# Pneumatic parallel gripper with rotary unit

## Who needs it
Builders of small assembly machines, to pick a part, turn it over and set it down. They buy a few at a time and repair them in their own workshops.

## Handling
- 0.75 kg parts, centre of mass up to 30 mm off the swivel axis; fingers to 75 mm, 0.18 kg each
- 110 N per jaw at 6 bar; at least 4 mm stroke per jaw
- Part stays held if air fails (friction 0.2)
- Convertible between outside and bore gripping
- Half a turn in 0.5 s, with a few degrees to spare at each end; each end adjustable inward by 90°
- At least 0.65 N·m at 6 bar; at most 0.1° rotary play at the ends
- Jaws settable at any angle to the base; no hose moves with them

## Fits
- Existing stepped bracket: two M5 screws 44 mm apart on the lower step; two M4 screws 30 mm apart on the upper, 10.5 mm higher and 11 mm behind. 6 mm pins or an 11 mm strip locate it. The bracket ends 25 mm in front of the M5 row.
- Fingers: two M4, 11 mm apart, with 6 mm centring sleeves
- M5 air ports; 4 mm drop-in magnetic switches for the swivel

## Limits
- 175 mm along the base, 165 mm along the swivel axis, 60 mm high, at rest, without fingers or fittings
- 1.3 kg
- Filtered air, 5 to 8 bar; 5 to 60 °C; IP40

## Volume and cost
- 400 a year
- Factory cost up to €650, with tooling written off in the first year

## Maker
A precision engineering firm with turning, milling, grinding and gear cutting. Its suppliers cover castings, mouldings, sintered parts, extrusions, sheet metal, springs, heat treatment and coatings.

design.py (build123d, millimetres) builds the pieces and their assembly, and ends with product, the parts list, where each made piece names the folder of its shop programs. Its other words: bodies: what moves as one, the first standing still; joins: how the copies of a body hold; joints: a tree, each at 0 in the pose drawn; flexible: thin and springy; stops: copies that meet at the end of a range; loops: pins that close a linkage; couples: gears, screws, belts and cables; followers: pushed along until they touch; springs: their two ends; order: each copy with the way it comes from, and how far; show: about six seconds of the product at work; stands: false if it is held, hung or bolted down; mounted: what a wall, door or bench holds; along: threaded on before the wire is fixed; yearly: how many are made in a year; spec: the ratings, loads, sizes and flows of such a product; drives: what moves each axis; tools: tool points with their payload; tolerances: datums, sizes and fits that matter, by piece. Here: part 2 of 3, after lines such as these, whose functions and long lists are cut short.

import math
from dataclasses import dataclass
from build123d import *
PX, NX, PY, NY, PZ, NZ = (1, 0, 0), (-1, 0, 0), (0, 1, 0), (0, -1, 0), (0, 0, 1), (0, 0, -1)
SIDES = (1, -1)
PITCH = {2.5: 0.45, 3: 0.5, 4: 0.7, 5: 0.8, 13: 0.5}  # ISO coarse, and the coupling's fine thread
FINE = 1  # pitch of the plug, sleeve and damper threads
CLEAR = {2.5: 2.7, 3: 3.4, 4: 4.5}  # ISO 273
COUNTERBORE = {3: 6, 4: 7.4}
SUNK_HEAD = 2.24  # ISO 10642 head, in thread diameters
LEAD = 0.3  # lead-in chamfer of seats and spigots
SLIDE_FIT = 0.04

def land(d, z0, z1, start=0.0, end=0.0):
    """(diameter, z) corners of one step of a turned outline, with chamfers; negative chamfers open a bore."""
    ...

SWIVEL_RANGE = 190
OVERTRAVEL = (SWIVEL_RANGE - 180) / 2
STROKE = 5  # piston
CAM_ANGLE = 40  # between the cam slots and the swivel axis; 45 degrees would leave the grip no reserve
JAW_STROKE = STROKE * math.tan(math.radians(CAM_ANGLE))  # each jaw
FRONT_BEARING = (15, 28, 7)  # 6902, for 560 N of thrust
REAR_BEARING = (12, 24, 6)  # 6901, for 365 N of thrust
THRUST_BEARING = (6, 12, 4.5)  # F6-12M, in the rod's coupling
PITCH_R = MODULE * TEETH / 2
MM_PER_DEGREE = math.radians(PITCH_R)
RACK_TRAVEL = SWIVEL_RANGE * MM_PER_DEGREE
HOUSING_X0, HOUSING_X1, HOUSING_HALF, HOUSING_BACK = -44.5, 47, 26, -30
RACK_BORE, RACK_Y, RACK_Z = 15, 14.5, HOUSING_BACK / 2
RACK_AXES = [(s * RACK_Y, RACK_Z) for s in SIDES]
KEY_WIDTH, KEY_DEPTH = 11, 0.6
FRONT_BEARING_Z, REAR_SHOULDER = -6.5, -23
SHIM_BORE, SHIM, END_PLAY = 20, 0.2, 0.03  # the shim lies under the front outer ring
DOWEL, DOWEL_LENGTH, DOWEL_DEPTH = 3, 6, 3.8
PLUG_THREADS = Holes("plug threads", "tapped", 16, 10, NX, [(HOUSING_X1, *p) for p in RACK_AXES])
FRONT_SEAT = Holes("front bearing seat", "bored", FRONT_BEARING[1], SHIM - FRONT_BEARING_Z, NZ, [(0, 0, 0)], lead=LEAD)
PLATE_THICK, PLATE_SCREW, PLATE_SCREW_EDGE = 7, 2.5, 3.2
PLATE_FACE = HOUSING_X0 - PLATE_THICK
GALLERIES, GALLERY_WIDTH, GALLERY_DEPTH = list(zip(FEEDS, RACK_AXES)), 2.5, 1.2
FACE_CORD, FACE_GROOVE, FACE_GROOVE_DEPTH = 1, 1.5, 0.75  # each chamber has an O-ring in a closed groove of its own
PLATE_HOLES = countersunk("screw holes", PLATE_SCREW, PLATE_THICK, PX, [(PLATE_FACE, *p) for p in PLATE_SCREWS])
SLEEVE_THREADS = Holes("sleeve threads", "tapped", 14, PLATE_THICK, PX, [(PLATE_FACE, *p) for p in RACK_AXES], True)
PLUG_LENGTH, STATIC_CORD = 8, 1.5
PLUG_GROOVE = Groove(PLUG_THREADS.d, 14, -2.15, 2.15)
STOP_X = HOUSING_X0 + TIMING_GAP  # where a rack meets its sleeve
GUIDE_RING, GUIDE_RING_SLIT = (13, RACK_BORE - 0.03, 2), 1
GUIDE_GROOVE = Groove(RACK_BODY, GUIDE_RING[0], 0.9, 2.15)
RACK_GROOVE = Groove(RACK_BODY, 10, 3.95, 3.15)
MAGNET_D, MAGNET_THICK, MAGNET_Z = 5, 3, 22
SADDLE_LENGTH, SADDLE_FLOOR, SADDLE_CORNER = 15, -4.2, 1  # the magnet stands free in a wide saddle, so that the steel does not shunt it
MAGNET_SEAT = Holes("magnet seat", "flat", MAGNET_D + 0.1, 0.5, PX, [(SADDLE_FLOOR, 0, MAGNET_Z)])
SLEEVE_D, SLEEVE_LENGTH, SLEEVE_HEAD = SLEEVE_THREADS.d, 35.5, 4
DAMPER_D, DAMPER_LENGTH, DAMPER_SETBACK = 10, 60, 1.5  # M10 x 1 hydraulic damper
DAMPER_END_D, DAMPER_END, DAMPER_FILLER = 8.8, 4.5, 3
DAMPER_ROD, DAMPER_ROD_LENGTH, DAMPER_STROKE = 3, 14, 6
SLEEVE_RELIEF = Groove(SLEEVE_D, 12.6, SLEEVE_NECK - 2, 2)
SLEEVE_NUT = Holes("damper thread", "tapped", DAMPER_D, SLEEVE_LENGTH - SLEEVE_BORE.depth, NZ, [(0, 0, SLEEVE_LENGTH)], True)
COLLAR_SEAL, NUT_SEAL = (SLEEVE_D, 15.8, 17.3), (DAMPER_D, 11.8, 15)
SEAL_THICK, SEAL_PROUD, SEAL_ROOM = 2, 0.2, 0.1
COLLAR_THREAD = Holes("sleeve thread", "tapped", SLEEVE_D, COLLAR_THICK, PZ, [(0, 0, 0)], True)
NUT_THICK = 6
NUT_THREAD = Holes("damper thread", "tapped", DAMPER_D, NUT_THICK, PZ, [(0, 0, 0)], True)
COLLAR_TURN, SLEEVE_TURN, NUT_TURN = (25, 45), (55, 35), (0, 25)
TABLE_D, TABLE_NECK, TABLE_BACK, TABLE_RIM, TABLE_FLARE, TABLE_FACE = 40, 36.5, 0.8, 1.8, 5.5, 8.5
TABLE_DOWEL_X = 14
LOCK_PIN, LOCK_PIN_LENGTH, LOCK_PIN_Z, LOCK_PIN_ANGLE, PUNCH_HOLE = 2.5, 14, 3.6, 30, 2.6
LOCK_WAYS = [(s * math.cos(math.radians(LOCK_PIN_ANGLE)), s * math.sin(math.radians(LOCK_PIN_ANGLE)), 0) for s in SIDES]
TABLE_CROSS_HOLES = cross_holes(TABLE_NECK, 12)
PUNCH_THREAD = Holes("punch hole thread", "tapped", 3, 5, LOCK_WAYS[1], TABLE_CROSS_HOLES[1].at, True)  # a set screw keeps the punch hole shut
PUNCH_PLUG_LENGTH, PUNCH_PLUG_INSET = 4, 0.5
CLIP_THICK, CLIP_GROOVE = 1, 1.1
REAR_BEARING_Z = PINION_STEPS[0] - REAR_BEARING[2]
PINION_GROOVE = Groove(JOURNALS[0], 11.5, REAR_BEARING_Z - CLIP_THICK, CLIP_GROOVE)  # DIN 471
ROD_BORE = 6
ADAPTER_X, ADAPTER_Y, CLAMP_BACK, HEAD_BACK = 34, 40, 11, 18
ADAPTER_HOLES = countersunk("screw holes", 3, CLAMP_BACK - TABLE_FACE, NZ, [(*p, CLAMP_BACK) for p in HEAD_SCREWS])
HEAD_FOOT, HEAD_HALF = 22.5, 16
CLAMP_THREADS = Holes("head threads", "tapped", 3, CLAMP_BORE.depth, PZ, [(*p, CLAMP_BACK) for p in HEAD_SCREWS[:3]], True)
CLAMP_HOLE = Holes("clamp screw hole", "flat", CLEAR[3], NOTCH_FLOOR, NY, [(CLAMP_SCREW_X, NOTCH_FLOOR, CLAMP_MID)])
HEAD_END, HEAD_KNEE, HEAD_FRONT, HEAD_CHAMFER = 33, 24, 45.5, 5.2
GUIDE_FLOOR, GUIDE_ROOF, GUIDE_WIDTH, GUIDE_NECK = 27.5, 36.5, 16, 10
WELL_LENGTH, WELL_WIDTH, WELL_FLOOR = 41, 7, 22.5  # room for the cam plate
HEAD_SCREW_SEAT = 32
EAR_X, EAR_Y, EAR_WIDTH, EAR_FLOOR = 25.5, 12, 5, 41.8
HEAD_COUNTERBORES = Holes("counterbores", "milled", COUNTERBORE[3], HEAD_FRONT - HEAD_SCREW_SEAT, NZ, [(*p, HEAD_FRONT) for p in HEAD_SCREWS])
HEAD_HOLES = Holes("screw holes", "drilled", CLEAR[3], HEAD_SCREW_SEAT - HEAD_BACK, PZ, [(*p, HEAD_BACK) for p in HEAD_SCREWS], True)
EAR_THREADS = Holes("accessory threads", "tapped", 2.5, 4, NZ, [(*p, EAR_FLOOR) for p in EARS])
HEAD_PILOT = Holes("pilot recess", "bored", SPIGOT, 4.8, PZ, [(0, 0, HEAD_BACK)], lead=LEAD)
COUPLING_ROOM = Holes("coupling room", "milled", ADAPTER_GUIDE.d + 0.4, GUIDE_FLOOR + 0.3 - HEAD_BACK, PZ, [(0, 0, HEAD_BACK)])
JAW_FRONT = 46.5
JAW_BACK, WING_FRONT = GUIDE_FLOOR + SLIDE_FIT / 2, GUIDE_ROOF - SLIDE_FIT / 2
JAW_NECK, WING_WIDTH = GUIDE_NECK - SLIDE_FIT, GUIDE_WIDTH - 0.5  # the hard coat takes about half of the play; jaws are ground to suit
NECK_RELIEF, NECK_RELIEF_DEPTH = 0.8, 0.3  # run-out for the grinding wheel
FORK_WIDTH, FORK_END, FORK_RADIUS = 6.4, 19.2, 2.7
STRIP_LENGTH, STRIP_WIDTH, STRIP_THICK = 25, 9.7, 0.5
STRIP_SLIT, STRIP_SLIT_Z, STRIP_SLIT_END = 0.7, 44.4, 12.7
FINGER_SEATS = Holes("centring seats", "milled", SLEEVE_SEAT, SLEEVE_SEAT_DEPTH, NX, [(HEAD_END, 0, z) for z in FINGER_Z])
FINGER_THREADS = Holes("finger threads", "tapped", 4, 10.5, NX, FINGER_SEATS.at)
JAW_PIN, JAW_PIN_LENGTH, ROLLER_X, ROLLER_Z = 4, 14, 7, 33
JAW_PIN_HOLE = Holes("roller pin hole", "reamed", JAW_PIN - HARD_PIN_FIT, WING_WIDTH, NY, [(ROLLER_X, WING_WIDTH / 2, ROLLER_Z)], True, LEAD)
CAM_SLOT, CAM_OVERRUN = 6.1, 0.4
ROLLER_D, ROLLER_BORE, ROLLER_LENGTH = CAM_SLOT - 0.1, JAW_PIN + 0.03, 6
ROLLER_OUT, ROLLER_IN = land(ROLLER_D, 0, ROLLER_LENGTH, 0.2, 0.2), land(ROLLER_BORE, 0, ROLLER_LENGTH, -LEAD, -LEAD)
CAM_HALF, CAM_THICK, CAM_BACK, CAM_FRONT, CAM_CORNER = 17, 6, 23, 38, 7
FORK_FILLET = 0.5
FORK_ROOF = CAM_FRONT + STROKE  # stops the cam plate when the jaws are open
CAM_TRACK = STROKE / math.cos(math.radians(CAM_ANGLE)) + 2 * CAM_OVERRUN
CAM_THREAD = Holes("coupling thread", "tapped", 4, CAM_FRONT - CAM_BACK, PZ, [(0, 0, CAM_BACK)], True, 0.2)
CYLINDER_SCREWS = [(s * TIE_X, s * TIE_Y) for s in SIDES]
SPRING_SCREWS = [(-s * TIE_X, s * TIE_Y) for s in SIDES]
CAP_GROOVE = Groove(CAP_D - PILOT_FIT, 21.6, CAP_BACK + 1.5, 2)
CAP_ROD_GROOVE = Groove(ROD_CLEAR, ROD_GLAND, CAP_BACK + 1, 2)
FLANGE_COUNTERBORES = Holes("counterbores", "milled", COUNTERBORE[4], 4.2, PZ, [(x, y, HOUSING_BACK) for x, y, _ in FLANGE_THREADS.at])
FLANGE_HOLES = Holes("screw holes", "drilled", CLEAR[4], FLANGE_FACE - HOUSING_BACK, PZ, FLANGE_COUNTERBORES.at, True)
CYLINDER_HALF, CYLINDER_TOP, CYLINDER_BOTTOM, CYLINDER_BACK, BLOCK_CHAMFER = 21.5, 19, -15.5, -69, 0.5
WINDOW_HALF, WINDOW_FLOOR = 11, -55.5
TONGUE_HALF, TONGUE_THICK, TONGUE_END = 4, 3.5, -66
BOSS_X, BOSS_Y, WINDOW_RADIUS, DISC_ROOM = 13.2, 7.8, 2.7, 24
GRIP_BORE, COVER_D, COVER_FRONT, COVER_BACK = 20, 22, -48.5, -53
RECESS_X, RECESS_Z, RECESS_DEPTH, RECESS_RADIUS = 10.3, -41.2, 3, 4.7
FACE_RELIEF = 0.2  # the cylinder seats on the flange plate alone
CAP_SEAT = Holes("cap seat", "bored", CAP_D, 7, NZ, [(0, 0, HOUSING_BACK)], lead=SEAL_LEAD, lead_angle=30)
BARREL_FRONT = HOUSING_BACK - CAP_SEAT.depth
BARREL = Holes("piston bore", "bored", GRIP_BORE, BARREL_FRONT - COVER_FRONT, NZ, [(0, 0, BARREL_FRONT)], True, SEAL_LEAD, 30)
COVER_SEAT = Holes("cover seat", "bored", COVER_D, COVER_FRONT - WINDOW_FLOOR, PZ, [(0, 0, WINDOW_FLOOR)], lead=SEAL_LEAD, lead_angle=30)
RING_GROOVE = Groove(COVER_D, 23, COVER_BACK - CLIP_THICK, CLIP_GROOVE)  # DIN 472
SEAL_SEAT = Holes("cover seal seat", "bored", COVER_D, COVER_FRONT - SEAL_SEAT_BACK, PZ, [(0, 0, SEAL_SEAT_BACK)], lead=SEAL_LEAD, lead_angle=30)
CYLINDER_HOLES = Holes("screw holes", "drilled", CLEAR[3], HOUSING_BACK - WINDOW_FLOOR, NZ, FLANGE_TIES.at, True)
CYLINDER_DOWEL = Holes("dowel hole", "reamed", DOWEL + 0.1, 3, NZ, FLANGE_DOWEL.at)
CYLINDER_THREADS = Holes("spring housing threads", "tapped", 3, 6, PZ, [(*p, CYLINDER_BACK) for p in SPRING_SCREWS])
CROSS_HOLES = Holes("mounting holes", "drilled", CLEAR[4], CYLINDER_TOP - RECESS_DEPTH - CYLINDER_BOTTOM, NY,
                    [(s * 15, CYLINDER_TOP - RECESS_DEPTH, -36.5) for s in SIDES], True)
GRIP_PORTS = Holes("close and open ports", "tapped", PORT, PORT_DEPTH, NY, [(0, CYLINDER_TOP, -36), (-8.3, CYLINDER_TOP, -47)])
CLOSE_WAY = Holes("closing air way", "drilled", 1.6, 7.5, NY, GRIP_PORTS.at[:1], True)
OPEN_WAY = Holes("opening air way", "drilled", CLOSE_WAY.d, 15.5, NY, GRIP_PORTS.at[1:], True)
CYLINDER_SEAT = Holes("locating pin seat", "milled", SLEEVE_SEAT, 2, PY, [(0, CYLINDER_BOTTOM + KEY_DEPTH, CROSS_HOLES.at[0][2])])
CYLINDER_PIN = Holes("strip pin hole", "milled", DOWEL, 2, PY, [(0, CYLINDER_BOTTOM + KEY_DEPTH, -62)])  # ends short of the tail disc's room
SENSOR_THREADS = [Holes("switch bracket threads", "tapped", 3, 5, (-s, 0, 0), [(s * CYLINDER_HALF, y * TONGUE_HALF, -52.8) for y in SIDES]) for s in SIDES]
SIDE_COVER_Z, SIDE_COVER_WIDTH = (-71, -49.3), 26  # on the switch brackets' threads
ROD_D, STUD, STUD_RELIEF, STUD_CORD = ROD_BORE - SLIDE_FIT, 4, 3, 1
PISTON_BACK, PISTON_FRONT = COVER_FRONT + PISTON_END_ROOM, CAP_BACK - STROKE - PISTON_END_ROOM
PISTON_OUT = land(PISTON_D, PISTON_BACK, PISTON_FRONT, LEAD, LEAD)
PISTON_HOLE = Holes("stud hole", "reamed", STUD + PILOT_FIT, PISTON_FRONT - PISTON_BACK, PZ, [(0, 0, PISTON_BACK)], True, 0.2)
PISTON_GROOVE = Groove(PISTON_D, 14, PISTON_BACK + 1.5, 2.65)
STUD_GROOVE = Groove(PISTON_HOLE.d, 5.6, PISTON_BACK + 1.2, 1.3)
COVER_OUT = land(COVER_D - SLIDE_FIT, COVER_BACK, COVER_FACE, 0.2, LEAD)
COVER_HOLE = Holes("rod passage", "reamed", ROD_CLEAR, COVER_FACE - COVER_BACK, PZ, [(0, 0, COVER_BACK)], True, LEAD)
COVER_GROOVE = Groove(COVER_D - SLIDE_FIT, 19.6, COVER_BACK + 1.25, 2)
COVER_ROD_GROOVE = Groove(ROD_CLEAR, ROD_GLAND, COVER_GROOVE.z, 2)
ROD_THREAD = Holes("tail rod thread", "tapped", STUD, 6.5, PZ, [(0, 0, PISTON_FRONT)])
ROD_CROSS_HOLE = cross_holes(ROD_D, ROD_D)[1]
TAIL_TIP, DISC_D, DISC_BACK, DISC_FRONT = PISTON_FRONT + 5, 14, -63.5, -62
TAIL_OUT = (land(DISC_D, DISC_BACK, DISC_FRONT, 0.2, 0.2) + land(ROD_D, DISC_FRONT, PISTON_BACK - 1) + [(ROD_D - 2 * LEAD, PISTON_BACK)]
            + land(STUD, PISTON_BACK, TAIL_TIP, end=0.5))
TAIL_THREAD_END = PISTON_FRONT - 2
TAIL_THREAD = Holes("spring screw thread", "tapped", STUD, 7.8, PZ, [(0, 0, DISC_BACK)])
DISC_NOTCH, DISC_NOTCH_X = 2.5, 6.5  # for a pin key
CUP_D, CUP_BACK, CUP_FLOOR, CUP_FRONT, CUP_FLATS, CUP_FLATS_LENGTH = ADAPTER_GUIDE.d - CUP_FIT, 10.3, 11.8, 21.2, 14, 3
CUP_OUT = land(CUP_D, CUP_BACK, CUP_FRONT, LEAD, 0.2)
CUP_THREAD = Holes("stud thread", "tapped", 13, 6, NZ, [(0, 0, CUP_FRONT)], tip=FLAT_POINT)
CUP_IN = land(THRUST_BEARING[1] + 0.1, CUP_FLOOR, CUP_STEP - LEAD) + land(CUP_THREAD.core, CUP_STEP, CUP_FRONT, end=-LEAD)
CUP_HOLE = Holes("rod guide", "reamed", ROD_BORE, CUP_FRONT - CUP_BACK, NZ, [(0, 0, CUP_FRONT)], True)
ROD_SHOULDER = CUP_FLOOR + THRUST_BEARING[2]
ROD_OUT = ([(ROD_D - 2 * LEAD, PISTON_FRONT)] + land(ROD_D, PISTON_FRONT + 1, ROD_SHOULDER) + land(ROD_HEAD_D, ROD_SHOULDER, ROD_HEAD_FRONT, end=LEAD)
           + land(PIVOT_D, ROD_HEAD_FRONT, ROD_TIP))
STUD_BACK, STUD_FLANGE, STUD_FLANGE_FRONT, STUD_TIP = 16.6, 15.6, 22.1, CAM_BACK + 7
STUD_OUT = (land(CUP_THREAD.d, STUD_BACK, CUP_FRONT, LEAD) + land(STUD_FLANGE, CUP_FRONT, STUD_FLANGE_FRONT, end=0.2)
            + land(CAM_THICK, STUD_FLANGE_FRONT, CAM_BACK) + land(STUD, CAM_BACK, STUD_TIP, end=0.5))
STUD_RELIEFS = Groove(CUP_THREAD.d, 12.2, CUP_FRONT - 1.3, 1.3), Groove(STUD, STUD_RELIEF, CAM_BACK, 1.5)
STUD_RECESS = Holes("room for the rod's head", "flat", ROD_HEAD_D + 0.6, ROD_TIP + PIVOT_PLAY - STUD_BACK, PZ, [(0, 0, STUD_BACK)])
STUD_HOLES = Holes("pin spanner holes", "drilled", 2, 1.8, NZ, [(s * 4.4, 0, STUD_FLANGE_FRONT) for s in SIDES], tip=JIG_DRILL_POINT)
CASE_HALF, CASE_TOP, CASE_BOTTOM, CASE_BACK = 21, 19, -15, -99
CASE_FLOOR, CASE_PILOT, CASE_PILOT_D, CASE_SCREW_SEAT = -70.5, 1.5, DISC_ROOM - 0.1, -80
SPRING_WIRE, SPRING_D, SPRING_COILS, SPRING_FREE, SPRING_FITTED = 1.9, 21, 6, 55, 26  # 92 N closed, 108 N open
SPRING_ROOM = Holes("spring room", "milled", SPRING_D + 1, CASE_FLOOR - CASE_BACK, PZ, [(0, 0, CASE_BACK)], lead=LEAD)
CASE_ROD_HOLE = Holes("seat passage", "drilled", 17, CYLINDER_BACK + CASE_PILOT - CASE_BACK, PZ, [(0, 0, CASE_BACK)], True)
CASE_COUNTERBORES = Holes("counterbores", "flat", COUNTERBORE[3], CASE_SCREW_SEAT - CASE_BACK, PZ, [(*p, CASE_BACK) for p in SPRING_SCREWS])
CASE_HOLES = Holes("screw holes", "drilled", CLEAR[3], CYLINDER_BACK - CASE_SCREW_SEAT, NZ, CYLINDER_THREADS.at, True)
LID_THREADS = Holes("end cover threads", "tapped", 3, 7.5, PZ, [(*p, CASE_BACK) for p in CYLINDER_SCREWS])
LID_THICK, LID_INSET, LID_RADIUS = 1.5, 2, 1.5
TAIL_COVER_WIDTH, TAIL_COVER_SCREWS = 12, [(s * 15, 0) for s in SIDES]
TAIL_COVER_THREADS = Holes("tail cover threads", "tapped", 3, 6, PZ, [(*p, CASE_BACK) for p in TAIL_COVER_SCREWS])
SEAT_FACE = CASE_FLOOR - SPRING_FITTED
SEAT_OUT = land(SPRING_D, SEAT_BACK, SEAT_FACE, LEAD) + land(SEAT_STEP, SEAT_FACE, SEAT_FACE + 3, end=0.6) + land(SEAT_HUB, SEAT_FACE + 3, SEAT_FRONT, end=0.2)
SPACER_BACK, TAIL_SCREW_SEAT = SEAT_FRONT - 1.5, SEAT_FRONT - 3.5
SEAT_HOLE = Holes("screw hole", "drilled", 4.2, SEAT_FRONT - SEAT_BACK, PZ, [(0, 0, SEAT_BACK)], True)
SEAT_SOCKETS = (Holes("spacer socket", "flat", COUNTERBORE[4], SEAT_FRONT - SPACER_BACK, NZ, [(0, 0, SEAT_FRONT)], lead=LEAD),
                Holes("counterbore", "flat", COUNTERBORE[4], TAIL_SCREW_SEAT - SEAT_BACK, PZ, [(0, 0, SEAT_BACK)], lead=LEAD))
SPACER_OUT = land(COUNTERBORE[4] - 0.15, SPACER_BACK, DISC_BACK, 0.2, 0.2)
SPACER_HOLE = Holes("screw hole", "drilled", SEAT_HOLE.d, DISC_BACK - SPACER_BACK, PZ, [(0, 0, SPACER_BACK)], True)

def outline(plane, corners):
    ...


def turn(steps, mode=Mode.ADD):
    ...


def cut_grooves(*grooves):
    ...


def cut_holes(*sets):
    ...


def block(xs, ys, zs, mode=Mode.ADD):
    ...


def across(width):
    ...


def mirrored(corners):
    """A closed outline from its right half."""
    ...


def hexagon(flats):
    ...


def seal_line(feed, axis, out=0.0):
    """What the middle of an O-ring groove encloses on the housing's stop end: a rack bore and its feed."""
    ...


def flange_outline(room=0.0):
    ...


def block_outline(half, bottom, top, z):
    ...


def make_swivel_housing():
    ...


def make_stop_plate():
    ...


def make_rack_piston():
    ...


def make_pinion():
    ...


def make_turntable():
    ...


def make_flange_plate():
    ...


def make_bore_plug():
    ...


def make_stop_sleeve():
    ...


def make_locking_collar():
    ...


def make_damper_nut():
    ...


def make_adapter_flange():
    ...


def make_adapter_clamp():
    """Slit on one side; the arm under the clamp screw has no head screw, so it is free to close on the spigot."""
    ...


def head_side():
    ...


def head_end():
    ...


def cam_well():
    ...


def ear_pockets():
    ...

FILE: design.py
def make_head_body():
    with BuildPart() as part:
        extrude(head_side(), HEAD_HALF, both=True)
        extrude(head_end(), HEAD_END, both=True, mode=Mode.INTERSECT)
        block((-HEAD_END, HEAD_END), across(GUIDE_NECK), (GUIDE_FLOOR, HEAD_FRONT), Mode.SUBTRACT)
        block((-HEAD_END, HEAD_END), across(GUIDE_WIDTH), (GUIDE_FLOOR, GUIDE_ROOF), Mode.SUBTRACT)
        chamfer([e for e in part.edges() if math.dist((abs(e.center().Y), e.center().Z), (GUIDE_NECK / 2, GUIDE_ROOF)) < 0.01], LEAD)
        for s in SIDES:
            block(across(KEY_WIDTH), (s * (HEAD_HALF - KEY_DEPTH), s * HEAD_HALF), (HEAD_BACK, HEAD_FRONT), Mode.SUBTRACT)
            for width, top in ((GUIDE_NECK, JAW_FRONT), (GUIDE_WIDTH, GUIDE_ROOF)):
                with BuildSketch(Plane((s * HEAD_END, 0, (GUIDE_FLOOR + top) / 2), x_dir=PY, z_dir=(-s, 0, 0))):
                    Rectangle(width + 2 * LEAD, top - GUIDE_FLOOR + 2 * LEAD)
                extrude(amount=LEAD, taper=45, mode=Mode.SUBTRACT)
        extrude(cam_well(), GUIDE_FLOOR - WELL_FLOOR, mode=Mode.SUBTRACT)
        extrude(ear_pockets(), HEAD_FRONT - EAR_FLOOR, mode=Mode.SUBTRACT)
        cut_holes(HEAD_COUNTERBORES, HEAD_HOLES, EAR_THREADS, HEAD_PILOT, COUPLING_ROOM)
    return part.part


def jaw_fork():
    with BuildSketch(Plane.XY.offset(JAW_BACK)) as sketch:
        RectangleRounded(2 * FORK_END, FORK_WIDTH, FORK_RADIUS)
    return sketch.sketch


def make_base_jaw():
    with BuildPart() as part:
        block((0, HEAD_END), across(JAW_NECK), (JAW_BACK, JAW_FRONT))
        block((0, HEAD_END), across(WING_WIDTH), (JAW_BACK, WING_FRONT))
        levels = part.edges().group_by(Axis.Z)
        chamfer({*levels[0], *levels[-1], *part.edges().group_by(Axis.X)[-1]}, LEAD)
        for s in SIDES:
            block((0, HEAD_END), (s * (JAW_NECK / 2 - NECK_RELIEF_DEPTH), s * GUIDE_WIDTH), (WING_FRONT, WING_FRONT + NECK_RELIEF), Mode.SUBTRACT)
        with BuildPart(mode=Mode.SUBTRACT) as fork:
            extrude(jaw_fork(), FORK_ROOF - JAW_BACK)
            fillet(fork.edges().group_by(Axis.Z)[-1], FORK_FILLET)
        block((0, STRIP_SLIT_END), across(GUIDE_NECK), (STRIP_SLIT_Z, STRIP_SLIT_Z + STRIP_SLIT), Mode.SUBTRACT)
        cut_holes(FINGER_SEATS, FINGER_THREADS, JAW_PIN_HOLE)
    return part.part


def cam_outline():
    return outline(Plane.XZ, mirrored([(CAM_HALF, CAM_BACK), (CAM_HALF, CAM_FRONT - CAM_CORNER), (CAM_HALF - CAM_CORNER, CAM_FRONT)]))


def cam_slots():
    with BuildSketch(Plane.XZ) as sketch:
        for s in SIDES:
            with Locations((s * (ROLLER_X + JAW_STROKE / 2), ROLLER_Z - STROKE / 2)):
                SlotCenterToCenter(CAM_TRACK, CAM_SLOT, rotation=s * (CAM_ANGLE - 90))
    return sketch.sketch


def make_cam_plate():
    with BuildPart() as part:
        extrude(cam_outline(), CAM_THICK / 2, both=True)
        chamfer(part.edges().filter_by(Plane.XZ), FORK_FILLET)
        extrude(cam_slots(), CAM_THICK / 2, both=True, mode=Mode.SUBTRACT)
        cut_holes(CAM_THREAD)
    return part.part


def make_cam_roller():
    with BuildPart() as part:
        turn(ROLLER_OUT)
        turn(ROLLER_IN, Mode.SUBTRACT)
    return part.part


def make_cover_strip():
    with BuildPart() as part:
        with BuildSketch():
            RectangleRounded(STRIP_LENGTH, STRIP_WIDTH, STRIP_THICK)
        extrude(amount=STRIP_THICK)
    return part.part


# ---- Gripping drive
def make_coupling_cup():
    with BuildPart() as part:
        turn(CUP_OUT)
        turn(CUP_IN, Mode.SUBTRACT)
        cut_holes(CUP_THREAD, CUP_HOLE)
        for s in SIDES:
            block(across(CUP_D), (s * CUP_FLATS / 2, s * CUP_D), (CUP_BACK, CUP_BACK + CUP_FLATS_LENGTH), Mode.SUBTRACT)
    return part.part


def make_coupling_stud():
    with BuildPart() as part:
        turn(STUD_OUT)
        cut_grooves(*STUD_RELIEFS)
        cut_holes(STUD_RECESS, STUD_HOLES)
    return part.part


def make_drive_rod():
    with BuildPart() as part:
        turn(ROD_OUT)
        cut_holes(ROD_THREAD, ROD_CROSS_HOLE)
    return part.part


def sensor_pocket():
    """The room behind the cover, open to both sides, between two bosses for the spring housing's screws."""
    reach = CYLINDER_HALF + 2 * WINDOW_RADIUS
    wall = [(reach, WINDOW_HALF), (0, WINDOW_HALF), (0, BOSS_Y), (-BOSS_X, BOSS_Y), (-BOSS_X, WINDOW_HALF), (-reach, WINDOW_HALF)]
    with BuildSketch(Plane.XY.offset(CYLINDER_BACK)) as sketch:
        Polygon(*wall, *[(-x, -y) for x, y in wall], align=None)
        fillet([v for v in sketch.vertices() if math.dist((abs(v.X), abs(v.Y)), (BOSS_X, WINDOW_HALF)) < 0.01], WINDOW_RADIUS)
        Circle(DISC_ROOM / 2)
        with Locations(*CYLINDER_SCREWS):
            Circle(COUNTERBORE[3] / 2)
    return sketch.sketch


def tongues():
    with BuildSketch(Plane.XY.offset(TONGUE_END)) as sketch:
        with Locations(*[(s * (CYLINDER_HALF - TONGUE_THICK / 2), 0) for s in SIDES]):
            Rectangle(TONGUE_THICK, 2 * TONGUE_HALF)
    return sketch.sketch


def screw_recesses():
    """Room for the heads of the screws that mount the module by its cylinder."""
    size = 4 * RECESS_RADIUS
    with BuildSketch(Plane.XZ.offset(-CYLINDER_TOP)) as sketch:
        with Locations(*[(s * (RECESS_X + size / 2), RECESS_Z + size / 2) for s in SIDES]):
            RectangleRounded(size, size, RECESS_RADIUS)
    return sketch.sketch


def make_grip_cylinder():
    with BuildPart() as part:
        extrude(block_outline(CYLINDER_HALF, CYLINDER_BOTTOM, CYLINDER_TOP, CYLINDER_BACK), HOUSING_BACK - FACE_RELIEF - CYLINDER_BACK, dir=PZ)
        extrude(flange_outline(), FACE_RELIEF, dir=NZ)
        extrude(sensor_pocket(), WINDOW_FLOOR - CYLINDER_BACK, dir=PZ, mode=Mode.SUBTRACT)
        extrude(tongues(), WINDOW_FLOOR - TONGUE_END)
        extrude(screw_recesses(), RECESS_DEPTH, dir=NY, mode=Mode.SUBTRACT)
        block(across(KEY_WIDTH), (CYLINDER_BOTTOM, CYLINDER_BOTTOM + KEY_DEPTH), (CYLINDER_BACK, HOUSING_BACK), Mode.SUBTRACT)
        cut_holes(CAP_SEAT, BARREL, COVER_SEAT, SEAL_SEAT, CYLINDER_HOLES, CYLINDER_DOWEL, CYLINDER_THREADS, CROSS_HOLES,
                  GRIP_PORTS, CLOSE_WAY, OPEN_WAY, CYLINDER_SEAT, CYLINDER_PIN, *SENSOR_THREADS)
        cut_grooves(RING_GROOVE)
    return part.part


def make_grip_piston():
    with BuildPart() as part:
        turn(PISTON_OUT)
        cut_holes(PISTON_HOLE)
        cut_grooves(PISTON_GROOVE, STUD_GROOVE)
    return part.part


def make_cylinder_cover():
    with BuildPart() as part:
        turn(COVER_OUT)
        cut_holes(COVER_HOLE)
        cut_grooves(COVER_GROOVE, COVER_ROD_GROOVE)
    return part.part


def make_tail_rod():
    with BuildPart() as part:
        turn(TAIL_OUT)
        cut_holes(TAIL_THREAD)
        with BuildSketch(Plane.XY.offset(DISC_BACK)):
            with PolarLocations(DISC_NOTCH_X + DISC_NOTCH / 2, 2):
                SlotCenterToCenter(DISC_NOTCH, DISC_NOTCH)
        extrude(amount=DISC_FRONT - DISC_BACK, mode=Mode.SUBTRACT)
    return part.part


def make_spring_housing():
    with BuildPart() as part:
        extrude(block_outline(CASE_HALF, CASE_BOTTOM, CASE_TOP, CASE_BACK), CYLINDER_BACK - CASE_BACK, dir=PZ)
        turn(land(CASE_PILOT_D, CYLINDER_BACK, CYLINDER_BACK + CASE_PILOT, end=LEAD))
        cut_holes(SPRING_ROOM, CASE_ROD_HOLE, CASE_COUNTERBORES, CASE_HOLES, LID_THREADS, TAIL_COVER_THREADS)
    return part.part


def make_grip_spring():
    return make_ring(SPRING_D - 2 * SPRING_WIRE, SPRING_D, SPRING_FITTED)


def make_spring_seat():
    with BuildPart() as part:
        turn(SEAT_OUT)
        cut_holes(SEAT_HOLE, *SEAT_SOCKETS)
    return part.part


def make_spacer():
    with BuildPart() as part:
        turn(SPACER_OUT)
        cut_holes(SPACER_HOLE)
    return part.part


def make_end_cover():
    """Two holes take its screws; the screws of the spring housing and the tail cover, and the tail screw, pass right through it."""
    with BuildPart() as part:
        with BuildSketch() as sketch:
            Polygon(*mirrored([(CASE_HALF - LID_INSET, CASE_BOTTOM), (CASE_HALF - LID_INSET, CASE_TOP - LID_INSET)]), align=None)
            fillet(sketch.vertices(), LID_RADIUS)
            for places, d in (([*CYLINDER_SCREWS, *TAIL_COVER_SCREWS], CLEAR[3]), (SPRING_SCREWS, COUNTERBORE[3]), ([(0, 0)], COUNTERBORE[4] + 2 * LEAD)):
                with Locations(*places):
                    Circle(d / 2, mode=Mode.SUBTRACT)
        extrude(amount=LID_THICK, dir=PZ)
    return part.part


def make_tail_cover():
    """It closes the end cover's hole for the tail screw, and comes off without freeing the spring."""
    with BuildPart() as part:
        with BuildSketch():
            RectangleRounded(2 * (CASE_HALF - LID_INSET), TAIL_COVER_WIDTH, LID_RADIUS)
            with Locations(*TAIL_COVER_SCREWS):
                Circle(CLEAR[3] / 2, mode=Mode.SUBTRACT)
        extrude(amount=LID_THICK, dir=PZ)
    return part.part


def make_side_cover():
    """It closes a window beside the tail disc; a switch bracket that takes its place must do the same."""
    with BuildPart() as part:
        with BuildSketch():
            with Locations((sum(SIDE_COVER_Z) / 2, 0)):
                RectangleRounded(SIDE_COVER_Z[1] - SIDE_COVER_Z[0], SIDE_COVER_WIDTH, LID_RADIUS)
            with Locations(*[(z, y) for _, y, z in SENSOR_THREADS[0].at]):
                Circle(CLEAR[3] / 2, mode=Mode.SUBTRACT)
        extrude(amount=LID_THICK, dir=PZ)
    return part.part


# ---- Bought parts
def cut_socket(flats, top, depth):
    extrude(Pos(0, 0, top) * hexagon(flats), -depth, mode=Mode.SUBTRACT)


def make_cap_screw(d, length):
    head, key = {3: (5.5, 2.5), 4: (7, 3)}[d]  # ISO 4762
    with BuildPart() as part:
        turn(land(d, -length, 0, 0.12 * d) + land(head, 0, d, end=0.09 * d))
        cut_socket(key, d, 0.55 * d)
    return part.part


def make_sunk_screw(d, length):
    head, key = SUNK_HEAD * d, {2.5: 1.5, 3: 2}[d]  # ISO 10642
    with BuildPart() as part:
        turn(land(d, -length, (d - head) / 2, 0.1 * d) + [(head, 0)])
        cut_socket(key, 0, 0.44 * d)
    return part.part


def make_button_screw(length):
    with BuildPart() as part:  # ISO 7380 M3
        turn(land(3, -length, 0, 0.36) + [(5.7, 0), (5.7, 0.25), (5.2, 0.66), (4, 1.25), (2.4, 1.65)])
        cut_socket(2, 1.65, 1)
    return part.part


def make_set_screw(length):
    with BuildPart() as part:  # ISO 4026 M3
        turn(land(3, -length, 0, 0.3, 0.3))
        cut_socket(1.5, 0, 1.5)
    return part.part


def make_pin(d, length):
    edge = 0.1 * min(d, length)
    with BuildPart() as part:
        turn(land(d, 0, length, edge, edge))
    return part.part


def make_ring(bore, outside, width, edge=0.0):
    with BuildPart() as part:
        turn(land(outside, 0, width, edge, edge))
        Hole(bore / 2)
    return part.part


def make_guide_ring(bore, outside, width):
    with BuildPart() as part:
        turn(land(outside, *across(width)))
        Hole(bore / 2)
        block((0, outside), across(GUIDE_RING_SLIT), across(width), Mode.SUBTRACT)
    return part.part


def make_inner_ring(bore, outside, width):
    with BuildPart() as part:
        turn(land(bore + 0.32 * (outside - bore), 0, width))
        turn(land(bore, 0, width, -0.2, -0.2), Mode.SUBTRACT)
    return part.part


def make_outer_ring(bore, outside, width):
    return make_ring(bore + 0.37 * (outside - bore), outside, width, LEAD)


def make_o_ring(bore, cord):
    with BuildPart() as part:
        Torus((bore + cord) / 2, cord / 2)
    return part.part


def make_face_ring(feed, axis):
    """A standard O-ring as it lies on the floor of its groove."""
    path = Pos(FACE_GROOVE_DEPTH - FACE_CORD / 2, 0, 0) * seal_line(feed, axis).wire()
    with BuildPart() as part:
        with BuildSketch(Plane(path @ 0, x_dir=PX, z_dir=path % 0)):
            Circle(FACE_CORD / 2)
        sweep(path=path)
    return part.part


def make_seal_ring(thread, bore, outside):
    return make_ring(bore, outside, SEAL_THICK)


def make_seal_lip(thread, bore, outside):
    """The rubber of a bonded thread seal: its lip is drawn into the thread, which it fills, and its beads into both faces."""
    flank = [(thread / 2 - 0.45 * FINE, 0.4), (thread / 2, 0.35), ((thread + bore) / 4, -0.2), (bore / 2, 0.25)]
    with BuildPart() as part:
        revolve(outline(Plane.XZ, flank + [(r, SEAL_THICK - z) for r, z in reversed(flank)]), Axis.Z)
    return part.part


def make_housing_washer(bore, outside, height):
    """With the ball cage."""
    return make_ring(bore + 0.2, outside, 0.7 * height, 0.2)


def make_shaft_washer(bore, outside, height):
    with BuildPart() as part:
        turn(land(outside - 0.2, 0.7 * height, height, end=0.2))
        Hole(bore / 2)
    return part.part


def make_lip_seal():
    """U-cup, its lips toward -Z and drawn into the groove's floor and the bore."""
    inner, outer, width, lip, squeeze = RACK_GROOVE.floor / 2, RACK_BORE / 2, 2.8, 0.7, 0.2
    section = [(inner - squeeze, 0), (inner + lip, 0), ((inner + outer) / 2, width / 2), (outer - lip, 0), (outer + squeeze, 0), (outer - squeeze, width), (inner, width)]
    with BuildPart() as part:
        revolve(outline(Plane.XZ, section), Axis.Z)
    return part.part


def make_piston_seal():
    """Slim double-acting seal with a springy web, its beads drawn into the groove's floor and the bore."""
    inner, outer, half, squeeze = PISTON_GROOVE.floor / 2, GRIP_BORE / 2, 2.35 / 2, 0.2
    flank = [(inner - squeeze, half / 2), (inner + 0.5, half), ((inner + outer) / 2, half / 3), (outer - 0.5, half), (outer + squeeze, half / 2)]
    with BuildPart() as part:
        revolve(outline(Plane.XZ, flank + [(r, -z) for r, z in reversed(flank)]), Axis.Z)
    return part.part


def make_circlip(groove_d, band, lug):
    """DIN 471 with a positive band and lug, DIN 472 with negative ones."""
    seat = groove_d / 2
    eyes = [(s * (abs(lug) / 2 + 0.8), math.sqrt((seat + lug / 2 * 1.05) ** 2 - (abs(lug) / 2 + 0.8) ** 2)) for s in SIDES]
    with BuildPart() as part:
        with BuildSketch():
            Circle(max(seat, seat + band))
            Circle(min(seat, seat + band), mode=Mode.SUBTRACT)
            Rectangle(2 * eyes[0][0], groove_d, align=(Align.CENTER, Align.MIN), mode=Mode.SUBTRACT)
            with Locations(*eyes):
                Circle(abs(lug) / 2)
                Circle(abs(lug) / 4, mode=Mode.SUBTRACT)
        extrude(amount=CLIP_THICK)
    return part.part


def make_damper():
    neck = DAMPER_LENGTH - DAMPER_END
    bare = SLEEVE_LENGTH + SEAL_PROUD + NUT_THICK - DAMPER_SETBACK + FINE / 2
    crests = [corner for k in range(int(neck - bare)) for z in [bare + k * FINE]
              for corner in ((DAMPER_D, z), (DAMPER_D - 1.2 * FINE, z + 0.4 * FINE), (DAMPER_D, z + 0.8 * FINE))]
    with BuildPart() as part:
        turn(land(DAMPER_D, 0, bare, 0.6) + crests + land(DAMPER_END_D, neck + LEAD, DAMPER_LENGTH, end=LEAD))
        turn(land(DAMPER_ROD + SLIDE_FIT, 0, DAMPER_ROD_LENGTH - DAMPER_SETBACK + 0.5), Mode.SUBTRACT)
        turn(land(DAMPER_FILLER, DAMPER_LENGTH - LEAD, DAMPER_LENGTH), Mode.SUBTRACT)
        cut_socket(DAMPER_FILLER / 2, DAMPER_LENGTH, DAMPER_FILLER / 2)
    return part.part


# ---- Places in the product
BODY = Plane((0, 0, HOUSING_HALF), x_dir=PY, z_dir=PX).location
HEAD = BODY * Rot(0, 0, OVERTRAVEL)
JAWS = [HEAD, HEAD * Rot(0, 0, 180)]
RACKS = [BODY * Plane((x, y, z), x_dir=(0, -y, 0), z_dir=PX).location for x, (y, z) in zip((STOP_X, STOP_X + RACK_TRAVEL), RACK_AXES)]


def facing(frame, at, way):
    return frame * Plane(at, z_dir=way).location


def on_bores(x, way=NX, turns=(0, 0)):
    return [BODY * Plane((x, *axis), x_dir=PZ, z_dir=way).location * Rot(0, 0, angle) for axis, angle in zip(RACK_AXES, turns)]


def in_groove(frame, groove):
    return frame * Pos(0, 0, groove.z + groove.width / 2)


def point(frame, *at):
    return list((frame * Pos(*at)).position)


def way_of(frame, *way):
    return list((frame * Pos(*way)).position - frame.position)


if __name__ == "__main__":
    rack, sleeve, collar, nut, plug = make_rack_piston(), make_stop_sleeve(), make_locking_collar(), make_damper_nut(), make_bore_plug()
    jaw, roller, damper, damper_rod = make_base_jaw(), make_cam_roller(), make_damper(), make_pin(DAMPER_ROD, DAMPER_ROD_LENGTH)
    dowel, rod_seal = make_pin(DOWEL, DOWEL_LENGTH), make_o_ring(ROD_BORE, STATIC_CORD)
    assembly = Compound(children=[
        BODY * make_swivel_housing(),  # Swivel housing-1
        *[place * rack for place in RACKS],  # Rack piston
        *[place * Pos(0, 0, RACK_GROOVE.z + 0.3) * make_lip_seal() for place in RACKS],  # Rack seal
        *[in_groove(place, GUIDE_GROOVE) * make_guide_ring(*GUIDE_RING) for place in RACKS],  # Rack guide ring
        *[facing(place, (SADDLE_FLOOR + MAGNET_SEAT.depth, 0, MAGNET_Z), NX) * make_pin(MAGNET_D, MAGNET_THICK) for place in RACKS],  # Magnet
        HEAD * make_pinion(),  # Pinion-1
        HEAD * Pos(0, 0, FRONT_BEARING_Z) * make_inner_ring(*FRONT_BEARING),  # Front bearing inner ring-1

        BODY * Pos(0, 0, FRONT_BEARING_Z) * make_outer_ring(*FRONT_BEARING),  # Front bearing outer ring-1
        HEAD * Pos(0, 0, REAR_BEARING_Z) * make_inner_ring(*REAR_BEARING),  # Rear bearing inner ring-1
        BODY * Pos(0, 0, REAR_BEARING_Z) * make_outer_ring(*REAR_BEARING),  # Rear bearing outer ring-1
        BODY * Pos(0, 0, -FRONT_SEAT.depth) * make_ring(SHIM_BORE, FRONT_SEAT.d - 0.1, SHIM),  # Shim washer-1
        HEAD * Pos(0, 0, PINION_GROOVE.z) * make_circlip(PINION_GROOVE.floor, 1.7, 3.2),  # Pinion circlip-1
        HEAD * make_turntable(),  # Turntable-1
        facing(HEAD, TABLE_CROSS_HOLES[0].at[0], LOCK_WAYS[0]) * make_pin(LOCK_PIN, LOCK_PIN_LENGTH),  # Turntable pin-1
        facing(HEAD, PUNCH_THREAD.at[0], LOCK_WAYS[0]) * Pos(0, 0, -PUNCH_PLUG_INSET) * make_set_screw(PUNCH_PLUG_LENGTH),  # Punch plug-1
        BODY * make_flange_plate(),  # Flange plate-1
        in_groove(BODY, CAP_GROOVE) * make_o_ring(21.5, STATIC_CORD),  # Flange O-ring-1
        *[in_groove(BODY, groove) * rod_seal for groove in (CAP_ROD_GROOVE, COVER_ROD_GROOVE)],  # Rod O-ring
        *[facing(BODY, (x, y, z + FLANGE_COUNTERBORES.depth), NZ) * make_cap_screw(4, 8) for x, y, z in FLANGE_HOLES.at],  # Flange screw
        *[place * plug for place in on_bores(HOUSING_X1, PX)],  # Bore plug
        *[in_groove(place, PLUG_GROOVE) * make_o_ring(PLUG_GROOVE.floor, STATIC_CORD) for place in on_bores(HOUSING_X1, PX)],  # Plug O-ring
        BODY * make_face_ring(*GALLERIES[0]),  # Upper plate O-ring-1
        BODY * make_face_ring(*GALLERIES[1]),  # Lower plate O-ring-1
        BODY * make_stop_plate(),  # Stop plate-1
        *[facing(BODY, at, NX) * make_sunk_screw(PLATE_SCREW, 12) for at in PLATE_HOLES.at],  # Plate screw
        *[place * sleeve for place in on_bores(STOP_X, turns=SLEEVE_TURN)],  # Stop sleeve
        *[place * collar for place in on_bores(PLATE_FACE - SEAL_PROUD, turns=COLLAR_TURN)],  # Locking collar
        *[place * make_seal_ring(*COLLAR_SEAL) for place in on_bores(PLATE_FACE)],  # Collar seal ring
        *[place * make_seal_lip(*COLLAR_SEAL) for place in on_bores(PLATE_FACE)],  # Collar seal lip
        *[place * damper for place in on_bores(STOP_X - DAMPER_SETBACK)],  # Damper
        on_bores(STOP_X)[0] * damper_rod,  # Damper rod-1
        on_bores(STOP_X + DAMPER_STROKE)[1] * damper_rod,  # Damper rod-2
        *[place * nut for place in on_bores(STOP_X - SLEEVE_LENGTH - SEAL_PROUD, turns=NUT_TURN)],  # Damper nut
        *[place * make_seal_ring(*NUT_SEAL) for place in on_bores(STOP_X - SLEEVE_LENGTH)],  # Nut seal ring
        *[place * make_seal_lip(*NUT_SEAL) for place in on_bores(STOP_X - SLEEVE_LENGTH)],  # Nut seal lip
        HEAD * Pos(TABLE_DOWEL_X, 0, TABLE_FACE - DOWEL_DEPTH) * dowel,  # Dowel-1
        HEAD * make_adapter_flange(),  # Adapter flange-1
        *[HEAD * Pos(*at) * make_sunk_screw(3, 8) for at in ADAPTER_HOLES.at],  # Adapter screw
        HEAD * make_adapter_clamp(),  # Adapter clamp-1
        facing(HEAD, CLAMP_HOLE.at[0], PY) * make_cap_screw(3, 16),  # Clamp screw-1
        HEAD * make_head_body(),  # Head body-1
        *[HEAD * Pos(x, y, HEAD_SCREW_SEAT) * make_cap_screw(3, 20) for x, y, _ in CLAMP_THREADS.at],  # Head screw
        *[place * jaw for place in JAWS],  # Base jaw
        *[facing(place, JAW_PIN_HOLE.at[0], NY) * make_pin(JAW_PIN, JAW_PIN_LENGTH) for place in JAWS],  # Roller pin
        *[facing(place, (ROLLER_X, -ROLLER_LENGTH / 2, ROLLER_Z), PY) * roller for place in JAWS],  # Cam roller
        HEAD * Pos(0, 0, STRIP_SLIT_Z + (STRIP_SLIT - STRIP_THICK) / 2) * make_cover_strip(),  # Cover strip-1
        HEAD * make_cam_plate(),  # Cam plate-1
        HEAD * make_coupling_stud(),  # Coupling stud-1
        HEAD * make_coupling_cup(),  # Coupling cup-1
        HEAD * Pos(0, 0, CUP_FLOOR) * make_housing_washer(*THRUST_BEARING),  # Thrust bearing housing washer-1
        BODY * Pos(0, 0, CUP_FLOOR) * make_shaft_washer(*THRUST_BEARING),  # Thrust bearing shaft washer-1
        HEAD * make_drive_rod(),  # Drive rod-1
        BODY * Pos(*SPRING_SCREWS[0], HOUSING_BACK + DOWEL_DEPTH - DOWEL_LENGTH) * dowel,  # Dowel-2
        BODY * make_grip_cylinder(),  # Grip cylinder-1
        *[facing(BODY, (x, y, WINDOW_FLOOR), NZ) * make_cap_screw(3, 30) for x, y in CYLINDER_SCREWS],  # Cylinder screw
        BODY * make_grip_piston(),  # Grip piston-1
        in_groove(BODY, PISTON_GROOVE) * make_piston_seal(),  # Piston seal-1
        in_groove(BODY, STUD_GROOVE) * make_o_ring(STUD, STUD_CORD),  # Stud O-ring-1
        BODY * make_cylinder_cover(),  # Cylinder cover-1
        in_groove(BODY, COVER_GROOVE) * make_o_ring(19.5, STATIC_CORD),  # Cover O-ring-1
        BODY * Pos(0, 0, RING_GROOVE.z) * make_circlip(RING_GROOVE.floor, -2.3, -4),  # Cover circlip-1
        BODY * make_tail_rod(),  # Tail rod-1
        BODY * make_spring_housing(),  # Spring housing-1
        *[facing(BODY, (x, y, CASE_SCREW_SEAT), NZ) * make_cap_screw(3, 16) for x, y in SPRING_SCREWS],  # Housing screw
        BODY * make_spacer(),  # Spacer-1
        BODY * Pos(0, 0, SEAT_FACE) * make_grip_spring(),  # Grip spring-1
        BODY * make_spring_seat(),  # Spring seat-1
        facing(BODY, (0, 0, TAIL_SCREW_SEAT), NZ) * make_cap_screw(STUD, 30),  # Tail screw-1
        BODY * Pos(0, 0, CASE_BACK - LID_THICK) * make_end_cover(),  # End cover-1
        *[facing(BODY, (x, y, CASE_BACK - LID_THICK), NZ) * make_button_screw(8) for x, y in CYLINDER_SCREWS],  # Cover screw
        BODY * Pos(0, 0, CASE_BACK - 2 * LID_THICK) * make_tail_cover(),  # Tail cover-1
        *[facing(BODY, (x, y, CASE_BACK - 2 * LID_THICK), NZ) * make_button_screw(8) for x, y in TAIL_COVER_SCREWS],  # Tail cover screw
        *[BODY * Plane((s * CYLINDER_HALF, 0, 0), x_dir=PZ, z_dir=(s, 0, 0)).location * make_side_cover() for s in SIDES],  # Side cover
        *[facing(BODY, (x + s * LID_THICK, y, z), (s, 0, 0)) * make_button_screw(6) for s, holes in zip(SIDES, SENSOR_THREADS) for x, y, z in holes.at],  # Side screw
    ])


# ---- Product
def made(name, material, finish, *threads):
    return {name: {"folder": name.lower().replace(" ", "_"), "material": material, "finish": finish, "threads": [t for some in threads for t in some]}}


def female(holes):
    return [{"male": False, "d": holes.d, "pitch": holes.pitch, "from": list(p), "to": list(Vector(p) + Vector(holes.way) * holes.depth)} for p in holes.at]


def male(d, z0, z1):
    return [{"male": True, "d": d, "pitch": PITCH.get(d, FINE), "from": [0, 0, z0], "to": [0, 0, z1]}]


def copies(name, count):
    return [f"{name}-{k + 1}" for k in range(count)]


def rings(bearing):
    return [f"{bearing} bearing inner ring-1", f"{bearing} bearing outer ring-1"]


def put(what, way=None, travel=0, **more):
    return {"put": [what] if isinstance(what, str) else what, **({"from": list(way), "travel": travel} if way else {}), **more}


def unit(name, way, travel, *steps):
    return [{"group": name, "steps": list(steps)}, put("@" + name, way, travel)]


AL6061, AL7075, STAINLESS = "aluminium 6061-T6", "aluminium 7075-T6", "stainless steel 303"
CASE_STEEL, ALLOY_STEEL, FREE_STEEL, C45 = "case-hardening steel 16MnCr5", "alloy steel 42CrMo4", "free-cutting steel 11SMnPb30", "steel C45"
OLIVE, PALE, BLACK, BLACKENED = "#706f68 anodised aluminium", "#b4b8ba anodised aluminium", "#1f2128 anodised aluminium", "blackened steel"
DAMPER = "hydraulic shock absorber M10x1, 6 mm stroke, 3 J, for use in a pressure chamber to 8 bar, with return spring"
THRUST = "thrust ball bearing F6-12M 6x12x4.5"
THRUST_WASHERS = [f"Thrust bearing {side} washer-1" for side in ("housing", "shaft")]
ON_AXIS, JAW_WAYS, HEAD_UP = point(BODY, 0, 0, 0), [way_of(place, *PX) for place in JAWS], way_of(HEAD, *PY)
JAW_SETS = [[f"Base jaw-{k}", f"Roller pin-{k}", f"Cam roller-{k}"] for k in (1, 2)]
JAWS_OPEN = {"Cam plate-1": [STROKE, 0, 0], **{name: way_of(place, JAW_STROKE, 0, 0) for place, names in zip(JAWS, JAW_SETS) for name in names}}
CAM_WAY = (math.sin(math.radians(CAM_ANGLE)), 0, -math.cos(math.radians(CAM_ANGLE)))
CHAMBERS = [(HOUSING_X0 + GALLERY_DEPTH / 2, RACK_Y + 6, RACK_Z + 5.4), (STOP_X + RACK_TRAVEL / 2, -RACK_Y, RACK_Z), (0, 8, BARREL_FRONT), (-8, 0, (COVER_FRONT + PISTON_BACK) / 2)]

# Supply: air at 6 bar from two outside 5/2 valves, to two M5 ports on the stop plate (swivel) and two on the cylinder (close, open).
# A piloted check valve with a hand bleed comes in the box for each swivel port.
# The module has no electrics; other fittings, hoses, switches and fingers are the user's.
product = {
    "name": "Pneumatic parallel gripper with rotary unit",
    "yearly": 400,
    "pieces": {
        **made("Swivel housing", AL6061, OLIVE, female(PLUG_THREADS)),
        **made("Stop plate", AL7075, BLACK, female(SLEEVE_THREADS)),
        **made("Rack piston", CASE_STEEL, "steel"),
        **made("Pinion", CASE_STEEL, "steel"),
        **made("Turntable", C45, BLACKENED, female(PUNCH_THREAD)),
        **made("Flange plate", AL7075, "aluminium"),
        **made("Bore plug", AL6061, BLACK, male(PLUG_THREADS.d, -PLUG_LENGTH, PLUG_GROOVE.z)),
        **made("Stop sleeve", ALLOY_STEEL, BLACKENED, male(SLEEVE_D, 0, SLEEVE_RELIEF.z), female(SLEEVE_NUT)),
        **made("Locking collar", FREE_STEEL, BLACKENED, female(COLLAR_THREAD)),
        **made("Damper nut", FREE_STEEL, BLACKENED, female(NUT_THREAD)),
        **made("Adapter flange", C45, BLACKENED),
        **made("Adapter clamp", AL7075, BLACK),
        **made("Head body", AL7075, PALE),
        **made("Base jaw", ALLOY_STEEL, "steel"),
        **made("Cam plate", ALLOY_STEEL, "steel", female(CAM_THREAD)),
        **made("Cam roller", "bearing steel 100Cr6", "steel"),
        **made("Cover strip", "stainless spring steel 301", "stainless steel"),
        **made("Coupling stud", ALLOY_STEEL, "steel", male(CUP_THREAD.d, STUD_BACK, STUD_RELIEFS[0].z), male(STUD, CAM_BACK + STUD_RELIEFS[1].width, STUD_TIP)),
        **made("Coupling cup", "phosphor bronze", "bronze", female(CUP_THREAD)),
        **made("Drive rod", "stainless steel 420", "stainless steel", female(ROD_THREAD)),
        **made("Grip cylinder", AL6061, OLIVE),
        **made("Grip piston", AL7075, PALE),
        **made("Cylinder cover", AL6061, "aluminium"),
        **made("Tail rod", STAINLESS, "stainless steel", male(STUD, TAIL_THREAD_END, TAIL_TIP), female(TAIL_THREAD)),
        **made("Spring housing", AL6061, OLIVE),
        **made("Grip spring", "spring steel", "steel"),
        **made("Spring seat", AL7075, "aluminium"),
        **made("Spacer", AL7075, "aluminium"),
        **made("End cover", "aluminium 5052-H32", OLIVE),
        **made("Tail cover", "aluminium 5052-H32", OLIVE),
        **made("Side cover", "aluminium 5052-H32", OLIVE),
        "Damper": {"bought": DAMPER, "material": "steel", "finish": "#85857c steel", "grams": 20, "threads": male(DAMPER_D, 0, DAMPER_LENGTH - DAMPER_END)},
        "Damper rod": {"bought": DAMPER, "material": "steel", "finish": "chrome", "grams": 1},
        **{f"{name} bearing {ring} ring": {"bought": f"BEARING {size}"} for name, size in (("Front", 6902), ("Rear", 6901)) for ring in ("inner", "outer")},
        "Thrust bearing housing washer": {"bought": THRUST, "material": "bearing steel 100Cr6", "finish": "steel", "grams": 1.4},
        "Thrust bearing shaft washer": {"bought": THRUST, "material": "bearing steel 100Cr6", "finish": "steel", "grams": 0.8},
        "Shim washer": {"bought": "shim washer DIN 988 20x28x0.2", "material": "steel", "finish": "steel", "grams": 0.5},  # picked to leave 0.01 to 0.05 of end play
        "Pinion circlip": {"bought": "circlip DIN 471 12x1", "material": "spring steel", "finish": BLACKENED, "grams": 0.5, "flexible": True},
        "Cover circlip": {"bought": "circlip DIN 472 22x1", "material": "spring steel", "finish": BLACKENED, "grams": 1.1, "flexible": True},
        "Rack seal": {"bought": "pneumatic piston lip seal 15x10x2.8 NBR", "material": "rubber NBR", "finish": "black rubber", "grams": 0.3},
        "Piston seal": {"bought": "low-friction pneumatic piston seal Z8 20x14x2.35 NBR", "material": "rubber NBR", "finish": "black rubber", "grams": 0.4},
        "Rack guide ring": {"bought": "slit piston guide ring 15x13x2, filled PTFE", "material": "PTFE", "finish": "dark grey plastic", "grams": 0.2, "flexible": True},
        **{f"{name} seal {part}": {"bought": f"bonded thread seal washer M{thread}x1, steel and NBR", "material": material, "finish": finish, "grams": grams}
           for name, thread in (("Collar", SLEEVE_D), ("Nut", DAMPER_D))
           for part, material, finish, grams in (("ring", "steel", BLACKENED, 0.8), ("lip", "rubber NBR", "black rubber", 0.1))},
        **{f"{name} plate O-ring": {"bought": f"O-ring {size} NBR 70, laid in a shaped groove", "material": "rubber NBR", "finish": "black rubber", "grams": 0.07}
           for name, size in (("Upper", "18.5x1"), ("Lower", "25.5x1"))},
        "Magnet": {"bought": "MAGNET 5x3"},  # both switches read the upper one; each rack has one, so that the two cannot be mixed up
        **{f"{name} O-ring": {"bought": f"ORING {size}", "material": "rubber NBR"} for name, size in (
            ("Flange", "21.5x1.5"), ("Rod", "6x1.5"), ("Plug", "14x1.5"), ("Stud", "4x1"), ("Cover", "19.5x1.5"))},
        "Turntable pin": {"bought": "ISO2338 2.5x14"},
        "Roller pin": {"bought": "hardened dowel pin ISO 8734 4x14", "material": "bearing steel 100Cr6", "finish": "steel", "grams": 1.4},
        "Dowel": {"bought": "ISO2338 3x6"},
        "Plate screw": {"bought": "ISO10642 M2.5x12", "finish": BLACKENED},
        "Adapter screw": {"bought": "ISO10642 M3x8", "finish": BLACKENED},
        "Clamp screw": {"bought": "ISO4762 M3x16", "finish": BLACKENED},
        "Housing screw": {"bought": "ISO4762 M3x16"},
        "Head screw": {"bought": "ISO4762 M3x20"},
        "Cylinder screw": {"bought": "ISO4762 M3x30"},
        "Flange screw": {"bought": "ISO4762 M4x8"},
        "Tail screw": {"bought": "ISO4762 M4x30"},
        "Cover screw": {"bought": "ISO7380 M3x8"},
        "Tail cover screw": {"bought": "ISO7380 M3x8"},
        "Side screw": {"bought": "ISO7380 M3x6"},
        "Punch plug": {"bought": "hexagon socket set screw ISO 4026 M3x4", "material": "steel", "finish": BLACKENED, "grams": 0.2, "threads": male(3, -PUNCH_PLUG_LENGTH, 0)},
    },
    "bodies": {
        "frame": ["Swivel housing-1"],
        "head": ["Pinion-1", "Front bearing inner ring-1", "Rear bearing inner ring-1", "Pinion circlip-1", "Turntable-1", "Turntable pin-1", "Punch plug-1",
                 "Dowel-1", "Adapter flange-1", *copies("Adapter screw", 4), "Adapter clamp-1", "Clamp screw-1", "Head body-1",
                 *copies("Head screw", 3), "Cover strip-1"],  # the strip floats in the jaws' slits
        "upper rack": ["Rack piston-1", "Rack seal-1", "Rack guide ring-1", "Magnet-1"],
        "lower rack": ["Rack piston-2", "Rack seal-2", "Rack guide ring-2", "Magnet-2"],
        "upper damper rod": ["Damper rod-1"],
        "lower damper rod": ["Damper rod-2"],
        "rod": ["Drive rod-1", THRUST_WASHERS[1], "Grip piston-1", "Piston seal-1", "Stud O-ring-1", "Tail rod-1", "Spacer-1", "Spring seat-1", "Tail screw-1"],
        "cam": ["Cam plate-1", "Coupling stud-1", "Coupling cup-1", THRUST_WASHERS[0]],
        "far jaw": JAW_SETS[0],  # each roller also turns on its pin
        "near jaw": JAW_SETS[1],
    },
    # Screws, the tail rod and both threads of the coupling stud have medium thread lock; the M4 threads on the axis are tightened to 1.2 N m.
    # Seals, bores, teeth, the coupling, the cam slots and the jaw guide are greased at assembly.
    # The adapter's spigot and the clamp's bore are degreased, and the clamp screw (12.9) is tightened to 1.8 N m.
    "joins": [
        *[[a, b, "press"] for a, b in (
            ("Turntable-1", "Pinion-1"), ("Turntable pin-1", "Turntable-1"), ("Dowel-1", "Turntable-1"), ("Dowel-2", "Flange plate-1"),
            ("Roller pin-1", "Base jaw-1"), ("Roller pin-2", "Base jaw-2"), ("Front bearing inner ring-1", "Pinion-1"), ("Rear bearing inner ring-1", "Pinion-1"))],
        *[[f"Magnet-{k}", f"Rack piston-{k}", "glue"] for k in (1, 2)],
        ["Adapter clamp-1", "Adapter flange-1", "clamp"],
    ],
    # Three settings are listed as locked: each sleeve screws in by 108 degrees of swing, each damper screws out, and the clamp turns all round
    "joints": [
        {"name": "swivel", "type": "hinge", "on": "frame", "moves": "head", "at": ON_AXIS, "axis": PX, "range": [-SWIVEL_RANGE, 0]},
        {"name": "upper rack", "type": "slide", "on": "frame", "moves": "upper rack", "at": point(RACKS[0], 0, 0, MAGNET_Z), "axis": PY, "range": [0, RACK_TRAVEL]},
        {"name": "lower rack", "type": "slide", "on": "frame", "moves": "lower rack", "at": point(RACKS[1], 0, 0, MAGNET_Z), "axis": PY, "range": [-RACK_TRAVEL, 0]},
        {"name": "upper damper", "type": "slide", "on": "frame", "moves": "upper damper rod", "at": point(BODY, PLATE_FACE, *RACK_AXES[0]), "axis": PY, "range": [0, DAMPER_STROKE]},
        {"name": "lower damper", "type": "slide", "on": "frame", "moves": "lower damper rod", "at": point(BODY, PLATE_FACE, *RACK_AXES[1]), "axis": PY, "range": [-DAMPER_STROKE, 0]},
        {"name": "grip", "type": "slide", "on": "frame", "moves": "rod", "at": point(BODY, 0, 0, PISTON_FRONT), "axis": PX, "range": [0, STROKE]},
        {"name": "cam", "type": "slide", "on": "head", "moves": "cam", "at": point(BODY, 0, 0, ROD_SHOULDER), "axis": PX, "range": [0, STROKE]},
        *[{"name": name, "type": "slide", "on": "head", "moves": name, "at": point(place, HEAD_END / 2, 0, ROLLER_Z), "axis": way, "range": [0, JAW_STROKE]}
          for name, place, way in zip(("far jaw", "near jaw"), JAWS, JAW_WAYS)],
    ],
    "couples": [
        {"follows": "swivel", "drive": "upper rack", "ratio": -1 / MM_PER_DEGREE, "between": ["Pinion-1", "Rack piston-1"]},
        {"follows": "lower rack", "drive": "swivel", "ratio": MM_PER_DEGREE, "between": ["Rack piston-2", "Pinion-1"]},
    ],
    "loops": [
        {"between": ["rod", "cam"], "at": point(BODY, 0, 0, CUP_FLOOR), "axis": PX},
        *[{"between": ["cam", name], "type": "slot", "at": point(place, ROLLER_X, 0, ROLLER_Z), "axis": HEAD_UP, "along": way_of(place, *CAM_WAY)}
          for name, place in zip(("far jaw", "near jaw"), JAWS)],
    ],
    "followers": [
        {"joint": "upper damper", "between": ["Damper rod-1", "Rack piston-1"], "toward": 1},
        {"joint": "lower damper", "between": ["Damper rod-2", "Rack piston-2"], "toward": 1},
    ],
    "stops": [
        {"joint": "swivel", "at": 0, "between": ["Rack piston-1", "Stop sleeve-1"]},
        {"joint": "swivel", "at": -SWIVEL_RANGE, "between": ["Rack piston-2", "Stop sleeve-2"]},
        {"joint": "grip", "at": 0, "between": ["Base jaw-1", "Base jaw-2"]},
        {"joint": "grip", "at": STROKE, "between": ["Cam plate-1", "Base jaw-1"]},
    ],
    "springs": [{"copy": "Grip spring-1", "from": ["rod", point(BODY, 0, 0, SEAT_FACE)], "to": ["frame", point(BODY, 0, 0, CASE_FLOOR)]}],
    "drives": [
        # The swivel gives about 0.76 N m at 6 bar and 1.0 N m at 8 bar after friction, at 450 degrees a second.
        {"joint": "upper rack", "by": ["Swivel housing-1", "Rack piston-1"], "rated": round(760 / PITCH_R), "peak": round(1000 / PITCH_R), "speed": round(450 * MM_PER_DEGREE)},
        {"joint": "grip", "by": ["Grip cylinder-1", "Grip piston-1"], "rated": 172, "peak": 229, "speed": 165},  # air at 6 and 8 bar, before friction; the spring adds to it in closing
    ],
    "tools": [{"on": "Head body-1", "at": point(HEAD, 0, 0, JAW_FRONT), "payload_kg": 0.75}],
